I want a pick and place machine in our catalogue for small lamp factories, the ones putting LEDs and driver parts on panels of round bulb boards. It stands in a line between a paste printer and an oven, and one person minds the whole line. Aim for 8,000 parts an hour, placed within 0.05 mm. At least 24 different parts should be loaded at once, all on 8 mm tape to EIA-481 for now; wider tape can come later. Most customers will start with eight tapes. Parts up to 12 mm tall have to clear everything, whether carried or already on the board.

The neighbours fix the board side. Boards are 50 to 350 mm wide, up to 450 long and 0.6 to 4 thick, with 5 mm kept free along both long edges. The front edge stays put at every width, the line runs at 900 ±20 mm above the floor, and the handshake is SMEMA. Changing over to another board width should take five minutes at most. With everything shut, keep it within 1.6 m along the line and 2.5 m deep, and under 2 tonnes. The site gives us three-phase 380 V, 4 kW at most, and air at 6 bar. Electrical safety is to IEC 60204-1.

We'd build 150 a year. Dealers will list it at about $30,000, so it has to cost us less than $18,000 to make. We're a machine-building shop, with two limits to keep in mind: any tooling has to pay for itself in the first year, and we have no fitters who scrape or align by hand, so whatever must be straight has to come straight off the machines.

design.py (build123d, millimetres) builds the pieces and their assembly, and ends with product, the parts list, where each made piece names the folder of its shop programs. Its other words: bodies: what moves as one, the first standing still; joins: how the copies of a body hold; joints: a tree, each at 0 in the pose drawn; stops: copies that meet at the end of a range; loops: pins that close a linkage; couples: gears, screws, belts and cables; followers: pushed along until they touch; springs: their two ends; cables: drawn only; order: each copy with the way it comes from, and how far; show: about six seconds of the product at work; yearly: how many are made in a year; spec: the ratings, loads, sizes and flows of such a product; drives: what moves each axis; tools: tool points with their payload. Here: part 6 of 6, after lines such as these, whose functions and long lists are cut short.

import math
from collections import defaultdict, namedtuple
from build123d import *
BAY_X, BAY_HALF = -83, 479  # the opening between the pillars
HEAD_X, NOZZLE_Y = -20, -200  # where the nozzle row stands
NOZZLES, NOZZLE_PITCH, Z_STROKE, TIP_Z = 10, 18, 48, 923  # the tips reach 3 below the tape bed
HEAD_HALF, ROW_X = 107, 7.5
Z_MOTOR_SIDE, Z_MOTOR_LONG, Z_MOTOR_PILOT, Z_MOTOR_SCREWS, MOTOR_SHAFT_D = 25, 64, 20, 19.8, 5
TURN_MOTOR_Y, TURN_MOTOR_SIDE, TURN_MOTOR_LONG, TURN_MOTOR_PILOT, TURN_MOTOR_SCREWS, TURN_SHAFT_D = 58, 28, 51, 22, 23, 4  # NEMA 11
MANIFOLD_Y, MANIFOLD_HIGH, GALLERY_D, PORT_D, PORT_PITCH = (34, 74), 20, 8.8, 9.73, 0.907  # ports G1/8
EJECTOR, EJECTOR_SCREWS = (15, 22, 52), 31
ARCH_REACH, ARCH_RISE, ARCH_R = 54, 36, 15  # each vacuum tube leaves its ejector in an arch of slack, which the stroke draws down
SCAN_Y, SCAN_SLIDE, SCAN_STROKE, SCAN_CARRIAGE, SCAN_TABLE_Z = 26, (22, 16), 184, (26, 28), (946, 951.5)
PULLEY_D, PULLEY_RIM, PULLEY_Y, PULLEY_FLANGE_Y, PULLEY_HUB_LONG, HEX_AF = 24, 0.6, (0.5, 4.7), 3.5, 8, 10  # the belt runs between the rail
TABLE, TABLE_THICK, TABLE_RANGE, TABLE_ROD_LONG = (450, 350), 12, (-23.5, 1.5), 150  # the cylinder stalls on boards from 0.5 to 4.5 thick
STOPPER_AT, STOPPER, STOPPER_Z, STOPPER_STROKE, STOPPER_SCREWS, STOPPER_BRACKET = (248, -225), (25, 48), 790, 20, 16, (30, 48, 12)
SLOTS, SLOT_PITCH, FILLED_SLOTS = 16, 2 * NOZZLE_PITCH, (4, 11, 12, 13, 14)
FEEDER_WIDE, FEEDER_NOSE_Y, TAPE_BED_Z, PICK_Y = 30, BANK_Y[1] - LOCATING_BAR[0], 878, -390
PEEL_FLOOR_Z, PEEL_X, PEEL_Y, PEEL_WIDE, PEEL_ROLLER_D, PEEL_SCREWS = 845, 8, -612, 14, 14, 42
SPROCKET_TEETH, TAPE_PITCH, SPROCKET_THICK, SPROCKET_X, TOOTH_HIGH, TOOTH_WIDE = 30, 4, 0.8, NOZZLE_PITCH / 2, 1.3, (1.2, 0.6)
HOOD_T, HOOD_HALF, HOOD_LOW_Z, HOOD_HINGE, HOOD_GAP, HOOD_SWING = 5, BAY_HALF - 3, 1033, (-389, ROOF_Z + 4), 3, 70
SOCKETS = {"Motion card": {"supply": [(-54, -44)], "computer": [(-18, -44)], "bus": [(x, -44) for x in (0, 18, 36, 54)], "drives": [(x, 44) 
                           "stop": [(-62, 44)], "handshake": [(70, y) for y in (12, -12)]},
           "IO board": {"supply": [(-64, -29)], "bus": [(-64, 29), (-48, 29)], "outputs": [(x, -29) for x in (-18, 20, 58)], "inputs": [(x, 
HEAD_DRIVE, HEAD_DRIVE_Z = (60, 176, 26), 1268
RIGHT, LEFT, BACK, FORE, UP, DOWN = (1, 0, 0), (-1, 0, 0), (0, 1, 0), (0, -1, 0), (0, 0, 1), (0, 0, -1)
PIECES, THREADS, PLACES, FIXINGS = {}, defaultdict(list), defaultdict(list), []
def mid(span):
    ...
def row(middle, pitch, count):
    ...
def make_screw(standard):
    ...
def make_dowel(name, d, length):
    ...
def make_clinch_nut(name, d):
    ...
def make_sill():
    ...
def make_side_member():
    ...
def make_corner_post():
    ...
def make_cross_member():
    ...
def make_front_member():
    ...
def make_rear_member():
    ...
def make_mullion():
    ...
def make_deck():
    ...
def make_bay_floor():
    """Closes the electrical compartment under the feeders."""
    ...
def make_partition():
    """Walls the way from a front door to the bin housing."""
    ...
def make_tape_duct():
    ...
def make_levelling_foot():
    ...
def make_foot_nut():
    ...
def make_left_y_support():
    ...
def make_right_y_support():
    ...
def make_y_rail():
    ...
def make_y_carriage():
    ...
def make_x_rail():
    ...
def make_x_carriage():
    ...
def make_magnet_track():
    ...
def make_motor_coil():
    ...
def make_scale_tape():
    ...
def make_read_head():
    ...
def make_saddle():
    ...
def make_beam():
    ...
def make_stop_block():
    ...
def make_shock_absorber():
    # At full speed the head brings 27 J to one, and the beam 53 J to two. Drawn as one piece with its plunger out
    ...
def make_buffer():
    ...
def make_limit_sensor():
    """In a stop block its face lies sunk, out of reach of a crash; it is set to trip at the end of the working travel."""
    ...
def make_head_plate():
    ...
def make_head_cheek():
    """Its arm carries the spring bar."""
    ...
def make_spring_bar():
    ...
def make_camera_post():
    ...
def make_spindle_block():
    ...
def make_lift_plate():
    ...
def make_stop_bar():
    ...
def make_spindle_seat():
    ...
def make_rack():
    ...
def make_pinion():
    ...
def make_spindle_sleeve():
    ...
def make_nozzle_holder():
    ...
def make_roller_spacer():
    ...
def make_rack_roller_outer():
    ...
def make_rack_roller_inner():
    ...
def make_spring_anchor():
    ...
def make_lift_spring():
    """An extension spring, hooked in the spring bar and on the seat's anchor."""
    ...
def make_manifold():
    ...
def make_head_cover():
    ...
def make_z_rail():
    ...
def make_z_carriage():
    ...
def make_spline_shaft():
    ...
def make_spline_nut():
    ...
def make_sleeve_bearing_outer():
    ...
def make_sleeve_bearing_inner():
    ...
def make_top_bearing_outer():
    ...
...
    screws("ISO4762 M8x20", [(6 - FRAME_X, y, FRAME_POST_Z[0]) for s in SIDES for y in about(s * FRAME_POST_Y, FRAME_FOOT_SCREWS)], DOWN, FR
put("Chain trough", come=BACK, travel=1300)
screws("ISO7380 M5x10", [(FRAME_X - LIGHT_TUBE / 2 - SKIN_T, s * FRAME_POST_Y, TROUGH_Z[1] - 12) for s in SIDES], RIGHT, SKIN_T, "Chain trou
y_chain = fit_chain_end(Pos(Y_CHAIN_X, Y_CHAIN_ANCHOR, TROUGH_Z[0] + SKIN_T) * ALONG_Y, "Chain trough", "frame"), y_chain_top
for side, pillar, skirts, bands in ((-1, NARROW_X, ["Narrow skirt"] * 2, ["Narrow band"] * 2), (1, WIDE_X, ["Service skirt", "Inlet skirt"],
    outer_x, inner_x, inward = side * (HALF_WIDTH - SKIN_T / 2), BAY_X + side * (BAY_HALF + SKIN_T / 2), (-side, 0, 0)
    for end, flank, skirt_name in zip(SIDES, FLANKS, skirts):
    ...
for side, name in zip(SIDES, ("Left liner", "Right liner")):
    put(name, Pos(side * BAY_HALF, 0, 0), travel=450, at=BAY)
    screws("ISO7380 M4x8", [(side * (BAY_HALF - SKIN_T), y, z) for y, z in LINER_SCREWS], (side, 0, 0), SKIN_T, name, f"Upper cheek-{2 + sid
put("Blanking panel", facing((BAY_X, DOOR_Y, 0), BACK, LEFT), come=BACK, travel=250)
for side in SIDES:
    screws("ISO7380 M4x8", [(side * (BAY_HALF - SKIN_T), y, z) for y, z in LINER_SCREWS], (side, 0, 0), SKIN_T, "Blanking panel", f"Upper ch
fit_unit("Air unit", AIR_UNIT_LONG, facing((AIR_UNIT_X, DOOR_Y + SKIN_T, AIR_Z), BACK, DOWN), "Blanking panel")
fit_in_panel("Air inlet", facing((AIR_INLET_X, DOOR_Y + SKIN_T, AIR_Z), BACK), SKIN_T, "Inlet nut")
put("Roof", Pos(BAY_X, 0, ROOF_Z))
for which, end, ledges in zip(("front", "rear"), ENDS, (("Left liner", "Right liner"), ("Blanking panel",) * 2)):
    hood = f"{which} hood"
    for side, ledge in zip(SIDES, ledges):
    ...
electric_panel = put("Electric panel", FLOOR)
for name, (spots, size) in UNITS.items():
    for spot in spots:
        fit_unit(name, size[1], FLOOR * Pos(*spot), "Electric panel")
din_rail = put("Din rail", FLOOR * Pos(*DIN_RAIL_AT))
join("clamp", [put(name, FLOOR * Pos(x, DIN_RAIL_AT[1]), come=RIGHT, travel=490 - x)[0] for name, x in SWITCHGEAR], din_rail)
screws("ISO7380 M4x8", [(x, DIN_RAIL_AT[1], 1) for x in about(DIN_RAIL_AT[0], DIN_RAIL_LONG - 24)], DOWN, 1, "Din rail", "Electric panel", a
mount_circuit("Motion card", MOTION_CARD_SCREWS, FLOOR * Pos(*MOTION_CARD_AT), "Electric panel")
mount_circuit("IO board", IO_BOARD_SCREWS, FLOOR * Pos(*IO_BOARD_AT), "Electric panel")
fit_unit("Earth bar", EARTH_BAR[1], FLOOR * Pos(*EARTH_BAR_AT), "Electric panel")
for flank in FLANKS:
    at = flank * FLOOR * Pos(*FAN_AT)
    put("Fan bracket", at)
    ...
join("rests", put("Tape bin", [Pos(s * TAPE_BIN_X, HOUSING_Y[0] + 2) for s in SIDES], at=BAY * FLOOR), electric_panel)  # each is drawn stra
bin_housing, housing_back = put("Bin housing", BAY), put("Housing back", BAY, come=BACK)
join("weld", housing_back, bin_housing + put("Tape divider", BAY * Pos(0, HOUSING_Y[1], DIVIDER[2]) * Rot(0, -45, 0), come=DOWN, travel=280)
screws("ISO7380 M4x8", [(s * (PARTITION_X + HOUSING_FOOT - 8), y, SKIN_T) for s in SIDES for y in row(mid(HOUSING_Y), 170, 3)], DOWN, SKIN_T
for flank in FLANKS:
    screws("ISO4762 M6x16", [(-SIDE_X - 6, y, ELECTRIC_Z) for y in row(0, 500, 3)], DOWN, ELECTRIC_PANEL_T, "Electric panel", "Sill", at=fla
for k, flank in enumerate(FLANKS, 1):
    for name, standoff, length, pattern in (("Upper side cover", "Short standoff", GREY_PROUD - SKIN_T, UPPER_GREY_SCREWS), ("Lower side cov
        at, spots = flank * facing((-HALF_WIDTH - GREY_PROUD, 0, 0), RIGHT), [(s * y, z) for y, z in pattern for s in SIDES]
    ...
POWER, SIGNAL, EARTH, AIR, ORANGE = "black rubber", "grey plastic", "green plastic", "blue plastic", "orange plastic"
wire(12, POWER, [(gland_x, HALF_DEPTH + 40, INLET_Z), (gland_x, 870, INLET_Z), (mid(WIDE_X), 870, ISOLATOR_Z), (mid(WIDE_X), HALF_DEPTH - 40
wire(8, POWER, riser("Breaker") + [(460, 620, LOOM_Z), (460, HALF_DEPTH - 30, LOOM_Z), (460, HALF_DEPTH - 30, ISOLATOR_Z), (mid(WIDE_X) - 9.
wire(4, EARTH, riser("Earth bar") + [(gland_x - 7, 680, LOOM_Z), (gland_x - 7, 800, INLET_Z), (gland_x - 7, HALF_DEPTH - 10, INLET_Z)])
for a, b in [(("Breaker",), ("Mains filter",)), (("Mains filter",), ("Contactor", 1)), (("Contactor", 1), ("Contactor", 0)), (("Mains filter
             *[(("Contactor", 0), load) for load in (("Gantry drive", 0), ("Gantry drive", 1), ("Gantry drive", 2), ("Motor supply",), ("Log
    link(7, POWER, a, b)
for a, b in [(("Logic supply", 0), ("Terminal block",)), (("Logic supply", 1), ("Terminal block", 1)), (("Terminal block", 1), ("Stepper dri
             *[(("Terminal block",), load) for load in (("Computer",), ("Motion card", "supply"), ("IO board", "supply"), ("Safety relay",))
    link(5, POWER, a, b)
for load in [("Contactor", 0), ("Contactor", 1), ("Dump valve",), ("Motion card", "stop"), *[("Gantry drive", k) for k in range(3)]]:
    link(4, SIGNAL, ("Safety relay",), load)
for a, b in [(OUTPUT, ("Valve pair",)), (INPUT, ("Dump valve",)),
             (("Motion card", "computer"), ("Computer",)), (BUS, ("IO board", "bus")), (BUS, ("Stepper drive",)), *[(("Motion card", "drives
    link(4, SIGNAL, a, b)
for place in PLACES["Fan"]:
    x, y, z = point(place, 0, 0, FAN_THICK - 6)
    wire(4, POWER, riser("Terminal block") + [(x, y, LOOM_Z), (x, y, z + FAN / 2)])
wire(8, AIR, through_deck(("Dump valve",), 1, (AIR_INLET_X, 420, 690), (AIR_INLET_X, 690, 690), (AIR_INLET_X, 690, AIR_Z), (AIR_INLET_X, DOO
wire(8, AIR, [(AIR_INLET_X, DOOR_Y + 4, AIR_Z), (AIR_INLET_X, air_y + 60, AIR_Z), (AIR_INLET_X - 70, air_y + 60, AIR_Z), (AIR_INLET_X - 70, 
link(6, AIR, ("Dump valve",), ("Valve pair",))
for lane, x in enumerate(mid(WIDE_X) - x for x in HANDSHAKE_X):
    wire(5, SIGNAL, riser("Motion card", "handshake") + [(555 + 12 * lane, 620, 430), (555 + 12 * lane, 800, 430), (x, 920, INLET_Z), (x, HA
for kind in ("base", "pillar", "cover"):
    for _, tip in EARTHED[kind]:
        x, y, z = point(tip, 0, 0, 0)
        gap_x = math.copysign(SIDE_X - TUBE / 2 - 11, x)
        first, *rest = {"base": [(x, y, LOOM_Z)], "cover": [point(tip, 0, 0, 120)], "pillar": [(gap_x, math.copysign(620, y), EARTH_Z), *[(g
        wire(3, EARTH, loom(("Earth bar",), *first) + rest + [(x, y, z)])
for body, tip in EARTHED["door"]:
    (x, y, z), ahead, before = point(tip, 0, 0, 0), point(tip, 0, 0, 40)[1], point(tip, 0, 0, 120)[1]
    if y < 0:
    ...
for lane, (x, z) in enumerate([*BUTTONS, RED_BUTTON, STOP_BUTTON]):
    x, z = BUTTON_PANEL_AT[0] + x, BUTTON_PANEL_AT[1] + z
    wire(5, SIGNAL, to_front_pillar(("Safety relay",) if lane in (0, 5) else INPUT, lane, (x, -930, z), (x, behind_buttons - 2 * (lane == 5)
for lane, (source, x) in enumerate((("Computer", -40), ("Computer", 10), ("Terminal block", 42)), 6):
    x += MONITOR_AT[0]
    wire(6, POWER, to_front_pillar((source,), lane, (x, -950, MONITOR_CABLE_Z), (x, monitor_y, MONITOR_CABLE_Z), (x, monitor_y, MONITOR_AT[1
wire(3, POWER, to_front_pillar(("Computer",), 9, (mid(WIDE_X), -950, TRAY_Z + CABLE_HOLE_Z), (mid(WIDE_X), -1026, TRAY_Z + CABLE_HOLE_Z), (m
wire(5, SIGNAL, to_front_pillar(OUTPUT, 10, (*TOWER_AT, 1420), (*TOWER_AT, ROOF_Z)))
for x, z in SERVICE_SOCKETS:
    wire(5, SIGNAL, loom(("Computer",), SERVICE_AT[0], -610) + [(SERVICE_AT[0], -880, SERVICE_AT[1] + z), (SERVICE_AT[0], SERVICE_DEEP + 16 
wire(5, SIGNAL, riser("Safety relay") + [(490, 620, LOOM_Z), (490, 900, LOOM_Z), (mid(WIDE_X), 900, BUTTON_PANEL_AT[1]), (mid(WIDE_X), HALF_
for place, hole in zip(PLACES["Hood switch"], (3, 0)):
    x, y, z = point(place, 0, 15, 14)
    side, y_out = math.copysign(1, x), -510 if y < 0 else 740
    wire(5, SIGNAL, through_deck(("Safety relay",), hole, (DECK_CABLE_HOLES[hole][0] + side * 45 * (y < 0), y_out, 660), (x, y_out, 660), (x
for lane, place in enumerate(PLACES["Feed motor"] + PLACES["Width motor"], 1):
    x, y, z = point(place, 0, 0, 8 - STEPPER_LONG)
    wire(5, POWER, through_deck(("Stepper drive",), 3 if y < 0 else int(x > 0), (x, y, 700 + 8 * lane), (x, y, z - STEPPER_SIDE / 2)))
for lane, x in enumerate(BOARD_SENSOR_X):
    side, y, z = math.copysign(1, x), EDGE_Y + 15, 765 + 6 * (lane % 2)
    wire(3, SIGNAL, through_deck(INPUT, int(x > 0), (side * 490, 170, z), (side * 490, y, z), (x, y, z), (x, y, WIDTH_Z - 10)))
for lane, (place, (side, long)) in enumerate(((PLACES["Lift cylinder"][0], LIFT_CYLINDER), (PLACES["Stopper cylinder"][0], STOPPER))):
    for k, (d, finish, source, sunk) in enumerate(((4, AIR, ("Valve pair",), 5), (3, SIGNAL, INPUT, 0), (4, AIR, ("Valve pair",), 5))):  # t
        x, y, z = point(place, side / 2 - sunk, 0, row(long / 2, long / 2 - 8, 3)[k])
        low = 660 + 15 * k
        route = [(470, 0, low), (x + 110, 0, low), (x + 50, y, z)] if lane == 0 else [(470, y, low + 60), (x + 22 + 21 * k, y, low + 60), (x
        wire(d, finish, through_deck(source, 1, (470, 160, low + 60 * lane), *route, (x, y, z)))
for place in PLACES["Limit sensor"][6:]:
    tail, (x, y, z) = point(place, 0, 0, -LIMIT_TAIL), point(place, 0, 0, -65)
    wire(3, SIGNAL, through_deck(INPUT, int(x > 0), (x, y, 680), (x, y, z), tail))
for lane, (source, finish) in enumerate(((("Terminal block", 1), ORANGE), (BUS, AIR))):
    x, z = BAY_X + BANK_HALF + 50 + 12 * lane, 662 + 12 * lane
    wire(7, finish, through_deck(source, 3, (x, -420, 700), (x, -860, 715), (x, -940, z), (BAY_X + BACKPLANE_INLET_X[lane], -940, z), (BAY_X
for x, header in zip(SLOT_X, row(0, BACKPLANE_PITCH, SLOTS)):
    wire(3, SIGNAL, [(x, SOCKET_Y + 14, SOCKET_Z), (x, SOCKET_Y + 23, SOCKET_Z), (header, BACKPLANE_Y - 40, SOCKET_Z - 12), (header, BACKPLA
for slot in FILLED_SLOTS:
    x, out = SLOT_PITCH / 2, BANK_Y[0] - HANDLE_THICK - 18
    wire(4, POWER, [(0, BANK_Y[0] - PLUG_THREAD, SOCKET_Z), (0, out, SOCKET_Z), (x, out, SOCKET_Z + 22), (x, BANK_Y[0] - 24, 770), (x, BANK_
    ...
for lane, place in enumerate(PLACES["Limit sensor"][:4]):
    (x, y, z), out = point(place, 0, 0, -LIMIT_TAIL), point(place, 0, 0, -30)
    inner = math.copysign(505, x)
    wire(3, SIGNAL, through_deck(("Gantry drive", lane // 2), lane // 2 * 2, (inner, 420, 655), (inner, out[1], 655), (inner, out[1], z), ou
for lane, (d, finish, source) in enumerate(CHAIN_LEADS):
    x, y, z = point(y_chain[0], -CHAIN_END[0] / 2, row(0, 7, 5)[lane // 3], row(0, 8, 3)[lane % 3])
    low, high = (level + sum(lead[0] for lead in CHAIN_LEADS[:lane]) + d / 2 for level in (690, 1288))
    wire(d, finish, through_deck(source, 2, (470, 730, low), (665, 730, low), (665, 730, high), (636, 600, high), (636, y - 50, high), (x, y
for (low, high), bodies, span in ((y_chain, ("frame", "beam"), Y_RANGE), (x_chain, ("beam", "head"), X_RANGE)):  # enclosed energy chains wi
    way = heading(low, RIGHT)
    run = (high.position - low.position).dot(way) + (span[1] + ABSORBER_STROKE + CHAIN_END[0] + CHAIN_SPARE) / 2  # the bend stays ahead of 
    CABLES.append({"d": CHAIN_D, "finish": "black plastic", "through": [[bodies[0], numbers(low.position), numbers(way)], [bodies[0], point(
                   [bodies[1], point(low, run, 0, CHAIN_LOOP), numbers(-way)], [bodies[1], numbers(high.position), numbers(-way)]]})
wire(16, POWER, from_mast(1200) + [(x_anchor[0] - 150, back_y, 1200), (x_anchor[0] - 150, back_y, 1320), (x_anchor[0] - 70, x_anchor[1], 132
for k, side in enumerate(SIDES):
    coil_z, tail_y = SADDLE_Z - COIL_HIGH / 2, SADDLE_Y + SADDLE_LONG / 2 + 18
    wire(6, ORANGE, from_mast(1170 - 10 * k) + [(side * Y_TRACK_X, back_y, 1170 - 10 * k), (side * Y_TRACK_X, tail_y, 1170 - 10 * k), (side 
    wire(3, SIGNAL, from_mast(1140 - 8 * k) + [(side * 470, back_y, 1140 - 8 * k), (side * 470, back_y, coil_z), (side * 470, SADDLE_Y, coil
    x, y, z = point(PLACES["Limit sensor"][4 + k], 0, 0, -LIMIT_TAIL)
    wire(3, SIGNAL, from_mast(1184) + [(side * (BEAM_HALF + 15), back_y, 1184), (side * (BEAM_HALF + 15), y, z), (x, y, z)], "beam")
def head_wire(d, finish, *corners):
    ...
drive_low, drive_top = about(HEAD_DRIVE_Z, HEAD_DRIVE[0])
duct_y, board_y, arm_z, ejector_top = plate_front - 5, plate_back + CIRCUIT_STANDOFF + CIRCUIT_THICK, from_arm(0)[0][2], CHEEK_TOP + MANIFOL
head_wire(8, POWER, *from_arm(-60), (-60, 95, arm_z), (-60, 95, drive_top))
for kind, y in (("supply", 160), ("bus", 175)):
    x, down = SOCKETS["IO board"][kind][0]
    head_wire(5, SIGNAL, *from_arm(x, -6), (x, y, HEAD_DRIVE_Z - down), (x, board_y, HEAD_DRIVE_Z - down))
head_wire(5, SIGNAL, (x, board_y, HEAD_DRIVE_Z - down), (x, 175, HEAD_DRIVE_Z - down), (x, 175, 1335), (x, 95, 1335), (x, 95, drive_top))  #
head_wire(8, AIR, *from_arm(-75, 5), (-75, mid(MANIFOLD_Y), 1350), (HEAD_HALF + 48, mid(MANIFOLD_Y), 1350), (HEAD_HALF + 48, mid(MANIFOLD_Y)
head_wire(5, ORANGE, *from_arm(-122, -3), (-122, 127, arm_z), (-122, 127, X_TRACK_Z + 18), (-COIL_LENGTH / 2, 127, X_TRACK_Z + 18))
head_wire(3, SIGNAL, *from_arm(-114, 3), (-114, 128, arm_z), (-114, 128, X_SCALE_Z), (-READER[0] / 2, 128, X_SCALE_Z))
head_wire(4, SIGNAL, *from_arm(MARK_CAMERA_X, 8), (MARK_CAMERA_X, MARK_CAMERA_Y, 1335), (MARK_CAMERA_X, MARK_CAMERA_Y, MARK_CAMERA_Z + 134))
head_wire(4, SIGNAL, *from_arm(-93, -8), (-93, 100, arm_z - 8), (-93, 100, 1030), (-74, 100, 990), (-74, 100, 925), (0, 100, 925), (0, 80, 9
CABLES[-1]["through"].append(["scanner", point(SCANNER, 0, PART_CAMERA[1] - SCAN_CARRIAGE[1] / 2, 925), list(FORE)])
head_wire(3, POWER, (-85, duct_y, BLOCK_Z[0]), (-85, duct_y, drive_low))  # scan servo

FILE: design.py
for k, ((x, z), nozzle_x) in enumerate(zip(PINIONS, NOZZLE_X)):
    head_wire(3, POWER, (x, 89, z + Z_MOTOR_SIDE / 2), (x, 89, drive_low))
    slide, port = f"seat {k + 1}", HEAD * Pos(nozzle_x, mid(MANIFOLD_Y) - EJECTOR[1] / 2, ejector_top - 12)
    arch = [[slide, point(port, 0, ARCH_R - ARCH_REACH, ARCH_RISE), list(FORE)], [slide, point(port, 0, -ARCH_REACH, ARCH_RISE - ARCH_R), list(DOWN)]]
    CABLES.append({"d": 4, "finish": AIR, "through": [["head", numbers(port.position), list(FORE)], *arch, [slide, point(PLACES["Rotary joint"][k], 0, 0, 22), list(DOWN)]]})
    outside = 0.5 * (nozzle_x - ROW_X) + math.copysign(26, nozzle_x - ROW_X)
    for kind, share, pitch, y, back, top in (("inputs", 5, 2.5, 60, 150, 1314), ("outputs", 4, 5, 52, 166, 1320)):  # vacuum sensor, and valves
        x, down = SOCKETS["IO board"][kind][k // share]
        x, z = row(x + 1.25, pitch, share)[k % share], HEAD_DRIVE_Z - down
        head_wire(2.5, SIGNAL, (nozzle_x, y, ejector_top), (nozzle_x, y, top), (outside, 95, top), (outside, back, top), (x, back, z), (x, board_y, z))
for x in TURN_MOTOR_X:
    head_wire(3, POWER, (x, TURN_MOTOR_Y + TURN_MOTOR_SIDE / 2, 955), (x, duct_y, 955), (x, duct_y, drive_low))




def nozzles(z, which=range(1, NOZZLES + 1)):
    return {f"z {n}": z for n in which}


def feeders(pitches):
    angles = {"index": pitches * 360 / SPROCKET_TEETH, "peel": round(math.degrees(pitches * TAPE_PITCH / (PEEL_ROLLER_D / 2)))}
    return {f"{kind} {n}{lane}": angle for kind, angle in angles.items() for n in range(1, len(FILLED_SLOTS) + 1) for lane in "ab"}


def turns(angle):
    return {f"turn {n}": angle for n in range(1, NOZZLES, 2)}


pick_x, belt_turn = BAY_X + SLOT_X[FILLED_SLOTS[3]] - HEAD_X - ROW_X, math.degrees(2 / PULLEY_D)
for move, seconds in [({"front hood": HOOD_SWING}, 0.8), ({"x": pick_x, "y": PICK_Y - NOZZLE_Y, **feeders(1)}, 0.6), (nozzles(TAPE_BED_Z - 0.5 - TIP_Z), 0.25), (nozzles(0), 0.25),
                      ({"y": -80, "scan": SCAN_STROKE}, 0.4), ({"x": 110, "y": 30, "scan": 0, **turns(180)}, 0.4), (nozzles(-41, range(1, NOZZLES, 2)), 0.25), (nozzles(0), 0.25),
                      ({"x": 160, "y": 150, **turns(-90)}, 0.5), (nozzles(-41, range(2, NOZZLES + 1, 2)), 0.25), (nozzles(0), 0.25),
                      ({"x": -300, "y": 400, "table": TABLE_RANGE[0], "stopper": -STOPPER_STROKE}, 0.8), ({"panel": 600, **{f"feed {zone}": -600 * belt_turn for zone in (1, 2, 3)}}, 1.2)]:
    SHOW.append({"move": move, "seconds": seconds})


def placed(name, piece):
    return [place * piece for place in PLACES[name]]


if __name__ == "__main__":
    assembly = Compound(children=[
        *placed("Front member", make_front_member()),  # Front member
        *placed("Cross member", make_cross_member()),  # Cross member
        *placed("Rear member", make_rear_member()),  # Rear member
        *placed("Earth stud", make_earth_stud()),  # Earth stud
        *placed("Sill", make_sill()),  # Sill
        *placed("Corner post", make_corner_post()),  # Corner post
        *placed("Side member", make_side_member()),  # Side member
        *placed("Mullion", make_mullion()),  # Mullion
        *placed("Partition", make_partition()),  # Partition
        *placed("Tape duct", make_tape_duct()),  # Tape duct
        *placed("Levelling foot", make_levelling_foot()),  # Levelling foot
        *placed("Foot nut", make_foot_nut()),  # Foot nut
        *placed("Deck", make_deck()),  # Deck
        *placed("Deck bush", make_deck_bush()),  # Deck bush
        *placed("Bay floor", make_bay_floor()),  # Bay floor
        *placed("Left Y support", make_left_y_support()),  # Left Y support
        *placed("Y rail", make_y_rail()),  # Y rail
        *placed("Y carriage", make_y_carriage()),  # Y carriage
        *placed("Magnet track", make_magnet_track()),  # Magnet track
        *placed("Scale tape", make_scale_tape()),  # Scale tape
        *placed("Stop block", make_stop_block()),  # Stop block
        *placed("Limit sensor", make_limit_sensor()),  # Limit sensor
        *placed("Shock absorber", make_shock_absorber()),  # Shock absorber
        *placed("Buffer", make_buffer()),  # Buffer
        *placed("Right Y support", make_right_y_support()),  # Right Y support
        *placed("Beam", make_beam()),  # Beam
        *placed("Saddle", make_saddle()),  # Saddle
        *placed("Read head", make_read_head()),  # Read head
        *placed("Motor coil", make_motor_coil()),  # Motor coil
        *placed("X rail", make_x_rail()),  # X rail
        *placed("X carriage", make_x_carriage()),  # X carriage
        *placed("Head plate", make_head_plate()),  # Head plate
        *placed("Head cheek", make_head_cheek()),  # Head cheek
        *placed("Spindle block", make_spindle_block()),  # Spindle block
        *placed("Sleeve bearing outer", make_sleeve_bearing_outer()),  # Sleeve bearing outer
        *placed("Sleeve bearing inner", make_sleeve_bearing_inner()),  # Sleeve bearing inner
        *placed("Spindle sleeve", make_spindle_sleeve()),  # Spindle sleeve
        *placed("Wave washer", make_wave_washer()),  # Wave washer
        *placed("Spindle pulley", make_spindle_pulley()),  # Spindle pulley
        *placed("Turn motor", make_turn_motor()),  # Turn motor
        *placed("Turn motor shaft", make_turn_motor_shaft()),  # Turn motor shaft
        *placed("Motor pulley", make_motor_pulley()),  # Motor pulley
        *placed("Pulley screw", make_pulley_screw()),  # Pulley screw
        *placed("Turn belt", make_turn_belt()),  # Turn belt
        *placed("Lift plate", make_lift_plate()),  # Lift plate
        *placed("Z motor", make_z_motor()),  # Z motor
        *placed("Z motor shaft", make_z_motor_shaft()),  # Z motor shaft
        *placed("Pinion", make_pinion()),  # Pinion
        *placed("Z rail", make_z_rail()),  # Z rail
        *placed("Z carriage", make_z_carriage()),  # Z carriage
        *placed("Spindle seat", make_spindle_seat()),  # Spindle seat
        *placed("Rack", make_rack()),  # Rack
        *placed("Spring anchor", make_spring_anchor()),  # Spring anchor
        *placed("Roller spacer", make_roller_spacer()),  # Roller spacer
        *placed("Rack roller inner", make_rack_roller_inner()),  # Rack roller inner
        *placed("Rack roller outer", make_rack_roller_outer()),  # Rack roller outer
        *placed("Stop bar", make_stop_bar()),  # Stop bar
        *placed("Top bearing outer", make_top_bearing_outer()),  # Top bearing outer
        *placed("Top bearing inner", make_top_bearing_inner()),  # Top bearing inner
        *placed("Lift spring", make_lift_spring()),  # Lift spring
        *placed("Spring bar", make_spring_bar()),  # Spring bar
        *placed("Spline nut", make_spline_nut()),  # Spline nut
        *placed("Spline shaft", make_spline_shaft()),  # Spline shaft
        *placed("Rotary joint", make_rotary_joint()),  # Rotary joint
        *placed("Nozzle holder", make_nozzle_holder()),  # Nozzle holder
        *placed("Nozzle", make_nozzle()),  # Nozzle
        *placed("Head drive", make_head_drive()),  # Head drive
        *placed("Board standoff", make_board_standoff()),  # Board standoff
        *placed("IO board", make_io_board()),  # IO board
        *placed("Chain arm", make_chain_arm()),  # Chain arm
        *placed("Chain mast", make_chain_mast()),  # Chain mast
        *placed("Chain end", make_chain_end()),  # Chain end
        *placed("Manifold", make_manifold()),  # Manifold
        *placed("Port plug", make_port_plug()),  # Port plug
        *placed("Air fitting", make_air_fitting()),  # Air fitting
        *placed("Ejector", make_ejector()),  # Ejector
        *placed("Mark camera", make_mark_camera()),  # Mark camera
        *placed("Camera post", make_camera_post()),  # Camera post
        *placed("Scan slide", make_scan_slide()),  # Scan slide
        *placed("Scan carriage", make_scan_carriage()),  # Scan carriage
        *placed("Part camera", make_part_camera()),  # Part camera
        *placed("Head cover", make_head_cover()),  # Head cover
        *placed("Lift cylinder", make_lift_cylinder()),  # Lift cylinder
        *placed("Lift rod", make_lift_rod()),  # Lift rod
        *placed("Ball bush", make_ball_bush()),  # Ball bush
        *placed("Table guide", make_table_guide()),  # Table guide
        *placed("Lift table", make_lift_table()),  # Lift table
        *placed("Fixed rail", make_fixed_rail()),  # Fixed rail
        *placed("Hub bearing outer", make_hub_bearing_outer()),  # Hub bearing outer
        *placed("Hub bearing inner", make_hub_bearing_inner()),  # Hub bearing inner
        *placed("Drive pulley", make_drive_pulley()),  # Drive pulley
        *placed("Idler hub", make_idler_hub()),  # Idler hub
        *placed("Idler wheel", make_idler_wheel()),  # Idler wheel
        *placed("End belt", make_end_belt()),  # End belt
        *placed("Middle belt", make_middle_belt()),  # Middle belt
        *placed("Clamp strip", make_clamp_strip()),  # Clamp strip
        *placed("Step bush", make_step_bush()),  # Step bush
        *placed("Blade bush", make_blade_bush()),  # Blade bush
        *placed("Clamp blade", make_clamp_blade()),  # Clamp blade
        *placed("Finishing washer", make_finishing_washer()),  # Finishing washer
        *placed("Front pedestal", make_front_pedestal()),  # Front pedestal
        *placed("Width guide", make_width_guide()),  # Width guide
        *placed("Width stop", make_width_stop()),  # Width stop
        *placed("Stopper bracket", make_stopper_bracket()),  # Stopper bracket
        *placed("Stopper cylinder", make_stopper_cylinder()),  # Stopper cylinder
        *placed("Stopper pin", make_stopper_pin()),  # Stopper pin
        *placed("Board sensor", make_board_sensor()),  # Board sensor
        *placed("Moving rail", make_moving_rail()),  # Moving rail
        *placed("Lead nut", make_lead_nut()),  # Lead nut
        *placed("Rear pedestal", make_rear_pedestal()),  # Rear pedestal
        *placed("Width motor", make_width_motor()),  # Width motor
        *placed("Lead screw", make_lead_screw()),  # Lead screw
        *placed("Feed motor", make_feed_motor()),  # Feed motor
        *placed("Feed motor shaft", make_feed_motor_shaft()),  # Feed motor shaft
        *placed("Hexagon shaft", make_hexagon_shaft()),  # Hexagon shaft
        *placed("Set screw", make_set_screw()),  # Set screw
        *placed("Reject tray", make_reject_tray()),  # Reject tray
        *placed("Tape chute", make_tape_chute()),  # Tape chute
        *placed("Support post", make_support_post()),  # Support post
        *placed("Post magnet", make_post_magnet()),  # Post magnet
        *placed("Support pin", make_support_pin()),  # Support pin
        *placed("Wing screw", make_wing_screw()),  # Wing screw
        *placed("Bulb panel", make_bulb_panel()),  # Bulb panel
        *placed("Bank plate", make_bank_plate()),  # Bank plate
        *placed("Bank bracket", make_bank_bracket()),  # Bank bracket
        *placed("Locating bar", make_locating_bar()),  # Locating bar
        *placed("Socket bar", make_socket_bar()),  # Socket bar
        *placed("Feeder socket", make_feeder_socket()),  # Feeder socket
        *placed("Feeder backplane", make_feeder_backplane()),  # Feeder backplane
        *placed("Side guide", make_side_guide()),  # Side guide
        *placed("Dock spacer", make_dock_spacer()),  # Dock spacer
        *placed("Dock guide", make_dock_guide()),  # Dock guide
        *placed("Feeder body", make_feeder_body()),  # Feeder body
        *placed("Locating pin", make_locating_pin()),  # Locating pin
        *placed("Index motor", make_index_motor()),  # Index motor
        *placed("Index shaft", make_index_shaft()),  # Index shaft
        *placed("Sprocket", make_sprocket()),  # Sprocket
        *placed("Peel drive", make_peel_drive()),  # Peel drive
        *placed("Peel roller", make_peel_roller()),  # Peel roller
        *placed("Tape guide", make_tape_guide()),  # Tape guide
        *placed("Guide bar", make_guide_bar()),  # Guide bar
        *placed("Guide spring", make_guide_spring()),  # Guide spring
        *placed("Feeder plug", make_feeder_plug()),  # Feeder plug
        *placed("Bin cover", make_bin_cover()),  # Bin cover
        *placed("Feeder handle", make_feeder_handle()),  # Feeder handle
        *placed("Feeder keypad", make_feeder_keypad()),  # Feeder keypad
        *placed("Latch screw", make_latch_screw()),  # Latch screw
        *placed("Roof bearer", make_roof_bearer()),  # Roof bearer
        *placed("Frame rail", make_frame_rail()),  # Frame rail
        *placed("Frame post", make_frame_post()),  # Frame post
        *placed("Frame foot", make_frame_foot()),  # Frame foot
        *placed("Strut bracket", make_strut_bracket()),  # Strut bracket
        *placed("Ball stud", make_ball_stud()),  # Ball stud
        *placed("Chain trough", make_chain_trough()),  # Chain trough
        *placed("Narrow skirt", make_narrow_skirt()),  # Narrow skirt
        *placed("Outer cheek", make_outer_cheek()),  # Outer cheek
        *placed("Inner cheek", make_inner_cheek()),  # Inner cheek
        *placed("Jamb", make_jamb()),  # Jamb
        *placed("Hinge pin", make_hinge_pin()),  # Hinge pin
        *placed("Hole plug", make_hole_plug()),  # Hole plug
        *placed("Side skin", make_side_skin()),  # Side skin
        *placed("Narrow band", make_narrow_band()),  # Narrow band
        *placed("Upper cheek", make_upper_cheek()),  # Upper cheek
        *placed("Service skirt", make_service_skirt()),  # Service skirt
        *placed("Service well", make_service_well()),  # Service well
        *placed("Service frame", make_service_frame()),  # Service frame
        *placed("Service socket", make_service_socket()),  # Service socket
        *placed("Inlet skirt", make_inlet_skirt()),  # Inlet skirt
        *placed("Isolator", make_isolator()),  # Isolator
        *placed("Button nut", make_button_nut()),  # Button nut
        *placed("Handshake socket", make_handshake_socket()),  # Handshake socket
        *placed("Inlet nut", make_inlet_nut()),  # Inlet nut
        *placed("Mains gland", make_mains_gland()),  # Mains gland
        *placed("Air inlet", make_air_inlet()),  # Air inlet
        *placed("Console band", make_console_band()),  # Console band
        *placed("Rear band", make_rear_band()),  # Rear band
        *placed("Monitor", make_monitor()),  # Monitor
        *placed("Screen", make_screen()),  # Screen
        *placed("Monitor bracket", make_monitor_bracket()),  # Monitor bracket
        *placed("Button panel", make_button_panel()),  # Button panel
        *placed("Push button", make_push_button()),  # Push button
        *placed("Red button", make_red_button()),  # Red button
        *placed("Stop guard", make_stop_guard()),  # Stop guard
        *placed("Stop button", make_stop_button()),  # Stop button
        *placed("Keyboard tray", make_keyboard_tray()),  # Keyboard tray
        *placed("Tray bracket", make_tray_bracket()),  # Tray bracket
        *placed("Tray nut", make_tray_nut()),  # Tray nut
        *placed("Round grommet", make_round_grommet()),  # Round grommet
        *placed("Long grommet", make_long_grommet()),  # Long grommet
        *placed("Keyboard", make_keyboard()),  # Keyboard
        *placed("Tray lid", make_tray_lid()),  # Tray lid
        *placed("Signal tower", make_signal_tower()),  # Signal tower
        *placed("Left liner", make_left_liner()),  # Left liner
        *placed("Right liner", make_right_liner()),  # Right liner
        *placed("Blanking panel", make_blanking_panel()),  # Blanking panel
        *placed("Roof", make_roof()),  # Roof
        *placed("Hood switch", make_hood_switch()),  # Hood switch
        *placed("Hood window", make_hood_window()),  # Hood window
        *placed("Hood rib", make_hood_rib()),  # Hood rib
        *placed("Hood stretcher", make_hood_stretcher()),  # Hood stretcher
        *placed("Switch magnet", make_switch_magnet()),  # Switch magnet
        *placed("Grab post", make_grab_post()),  # Grab post
        *placed("Grab bar", make_grab_bar()),  # Grab bar
        *placed("Roof leaf", make_roof_leaf()),  # Roof leaf
        *placed("Hood leaf", make_hood_leaf()),  # Hood leaf
        *placed("Hood stay", make_hood_stay()),  # Hood stay
        *placed("Strut tube", make_strut_tube()),  # Strut tube
        *placed("Strut rod", make_strut_rod()),  # Strut rod
        *placed("Door", make_door()),  # Door
        *placed("Hinge socket", make_hinge_socket()),  # Hinge socket
        *placed("Latch housing", make_latch_housing()),  # Latch housing
        *placed("Latch grip", make_latch_grip()),  # Latch grip
        *placed("Lock housing", make_lock_housing()),  # Lock housing
        *placed("Lock barrel", make_lock_barrel()),  # Lock barrel
        *placed("Latch cam", make_latch_cam()),  # Latch cam
        *placed("Electric panel", make_electric_panel()),  # Electric panel
        *placed("Gantry drive", make_gantry_drive()),  # Gantry drive
        *placed("Mains filter", make_mains_filter()),  # Mains filter
        *placed("Motor supply", make_motor_supply()),  # Motor supply
        *placed("Logic supply", make_logic_supply()),  # Logic supply
        *placed("Stepper drive", make_stepper_drive()),  # Stepper drive
        *placed("Computer", make_computer()),  # Computer
        *placed("Air unit", make_air_unit()),  # Air unit
        *placed("Dump valve", make_dump_valve()),  # Dump valve
        *placed("Valve pair", make_valve_pair()),  # Valve pair
        *placed("Din rail", make_din_rail()),  # Din rail
        *placed("Safety relay", make_safety_relay()),  # Safety relay
        *placed("Contactor", make_contactor()),  # Contactor
        *placed("Breaker", make_breaker()),  # Breaker
        *placed("Motor breaker", make_motor_breaker()),  # Motor breaker
        *placed("Terminal block", make_terminal_block()),  # Terminal block
        *placed("Motion card", make_motion_card()),  # Motion card
        *placed("Earth bar", make_earth_bar()),  # Earth bar
        *placed("Fan bracket", make_fan_bracket()),  # Fan bracket
        *placed("Fan", make_fan()),  # Fan
        *placed("Tape bin", make_tape_bin()),  # Tape bin
        *placed("Bin housing", make_bin_housing()),  # Bin housing
        *placed("Housing back", make_housing_back()),  # Housing back
        *placed("Tape divider", make_tape_divider()),  # Tape divider
        *placed("Short standoff", make_short_standoff()),  # Short standoff
        *placed("Upper side cover", make_upper_side_cover()),  # Upper side cover
        *placed("Long standoff", make_long_standoff()),  # Long standoff
        *placed("Lower side cover", make_lower_side_cover()),  # Lower side cover
        *placed("Button screw M3x10", make_screw("ISO7380 M3x10")),  # Button screw M3x10
        *placed("Button screw M3x6", make_screw("ISO7380 M3x6")),  # Button screw M3x6
        *placed("Button screw M3x8", make_screw("ISO7380 M3x8")),  # Button screw M3x8
        *placed("Button screw M4x10", make_screw("ISO7380 M4x10")),  # Button screw M4x10
        *placed("Button screw M4x16", make_screw("ISO7380 M4x16")),  # Button screw M4x16
        *placed("Button screw M4x8", make_screw("ISO7380 M4x8")),  # Button screw M4x8
        *placed("Button screw M5x10", make_screw("ISO7380 M5x10")),  # Button screw M5x10
        *placed("Button screw M5x12", make_screw("ISO7380 M5x12")),  # Button screw M5x12
        *placed("Button screw M5x16", make_screw("ISO7380 M5x16")),  # Button screw M5x16
        *placed("Button screw M5x25", make_screw("ISO7380 M5x25")),  # Button screw M5x25
        *placed("Cap screw M12x60", make_screw("ISO4762 M12x60")),  # Cap screw M12x60
        *placed("Cap screw M2.5x10", make_screw("ISO4762 M2.5x10")),  # Cap screw M2.5x10
        *placed("Cap screw M2x10", make_screw("ISO4762 M2x10")),  # Cap screw M2x10
        *placed("Cap screw M2x4", make_screw("ISO4762 M2x4")),  # Cap screw M2x4
        *placed("Cap screw M2x5", make_screw("ISO4762 M2x5")),  # Cap screw M2x5
        *placed("Cap screw M2x8", make_screw("ISO4762 M2x8")),  # Cap screw M2x8
        *placed("Cap screw M3x10", make_screw("ISO4762 M3x10")),  # Cap screw M3x10
        *placed("Cap screw M3x12", make_screw("ISO4762 M3x12")),  # Cap screw M3x12
        *placed("Cap screw M3x20", make_screw("ISO4762 M3x20")),  # Cap screw M3x20
        *placed("Cap screw M3x25", make_screw("ISO4762 M3x25")),  # Cap screw M3x25
        *placed("Cap screw M3x55", make_screw("ISO4762 M3x55")),  # Cap screw M3x55
        *placed("Cap screw M4x12", make_screw("ISO4762 M4x12")),  # Cap screw M4x12
        *placed("Cap screw M4x16", make_screw("ISO4762 M4x16")),  # Cap screw M4x16
        *placed("Cap screw M4x20", make_screw("ISO4762 M4x20")),  # Cap screw M4x20
        *placed("Cap screw M4x25", make_screw("ISO4762 M4x25")),  # Cap screw M4x25
        *placed("Cap screw M4x30", make_screw("ISO4762 M4x30")),  # Cap screw M4x30
        *placed("Cap screw M4x50", make_screw("ISO4762 M4x50")),  # Cap screw M4x50
        *placed("Cap screw M5x12", make_screw("ISO4762 M5x12")),  # Cap screw M5x12
        *placed("Cap screw M5x20", make_screw("ISO4762 M5x20")),  # Cap screw M5x20
        *placed("Cap screw M6x16", make_screw("ISO4762 M6x16")),  # Cap screw M6x16
        *placed("Cap screw M6x20", make_screw("ISO4762 M6x20")),  # Cap screw M6x20
        *placed("Cap screw M6x25", make_screw("ISO4762 M6x25")),  # Cap screw M6x25
        *placed("Cap screw M6x30", make_screw("ISO4762 M6x30")),  # Cap screw M6x30
        *placed("Cap screw M6x50", make_screw("ISO4762 M6x50")),  # Cap screw M6x50
        *placed("Cap screw M6x55", make_screw("ISO4762 M6x55")),  # Cap screw M6x55
        *placed("Cap screw M8x20", make_screw("ISO4762 M8x20")),  # Cap screw M8x20
        *placed("Cap screw M8x25", make_screw("ISO4762 M8x25")),  # Cap screw M8x25
        *placed("Cap screw M8x30", make_screw("ISO4762 M8x30")),  # Cap screw M8x30
        *placed("Cap screw M8x45", make_screw("ISO4762 M8x45")),  # Cap screw M8x45
        *placed("Cap screw M8x55", make_screw("ISO4762 M8x55")),  # Cap screw M8x55
        *placed("Cap screw M8x90", make_screw("ISO4762 M8x90")),  # Cap screw M8x90
        *placed("Clinch nut M3", make_clinch_nut("Clinch nut M3", 3)),  # Clinch nut M3
        *placed("Clinch nut M4", make_clinch_nut("Clinch nut M4", 4)),  # Clinch nut M4
        *placed("Clinch nut M5", make_clinch_nut("Clinch nut M5", 5)),  # Clinch nut M5
        *placed("Clinch nut M6", make_clinch_nut("Clinch nut M6", 6)),  # Clinch nut M6
        *placed("Dowel 10x30", make_dowel("Dowel 10x30", 10, 30)),  # Dowel 10x30
        *placed("Dowel 4x8", make_dowel("Dowel 4x8", 4, 8)),  # Dowel 4x8
        *placed("Dowel 6x12", make_dowel("Dowel 6x12", 6, 12)),  # Dowel 6x12
        *placed("Dowel 8x24", make_dowel("Dowel 8x24", 8, 24)),  # Dowel 8x24
    ])

product = {
    "name": "SMT pick and place machine",
    "yearly": 150,
    "pieces": {name: {word: value for word, value in entry.items() if value != []} for name, entry in PIECES.items()},
    "bodies": dict(BODIES),
    "joins": JOINS,
    "joints": JOINTS,
    "stops": STOPS,
    "loops": LOOPS,
    "couples": COUPLES,
    "followers": FOLLOWERS,
    "springs": SPRINGS,
    "drives": DRIVES,
    "tools": TOOLS,
    "cables": CABLES,
    "order": ORDER,
    "show": SHOW,
    "spec": {"grams": 1700000, "volts": 380, "watts": 4000,
             "flows": [{"of": "air", "bar": 6, "in": point(MANIFOLD, HEAD_HALF + 15, 0, MANIFOLD_HIGH / 2), "out": point(MANIFOLD, NOZZLE_X[0], 0, MANIFOLD_HIGH + 10), "bore": 3}]},
}
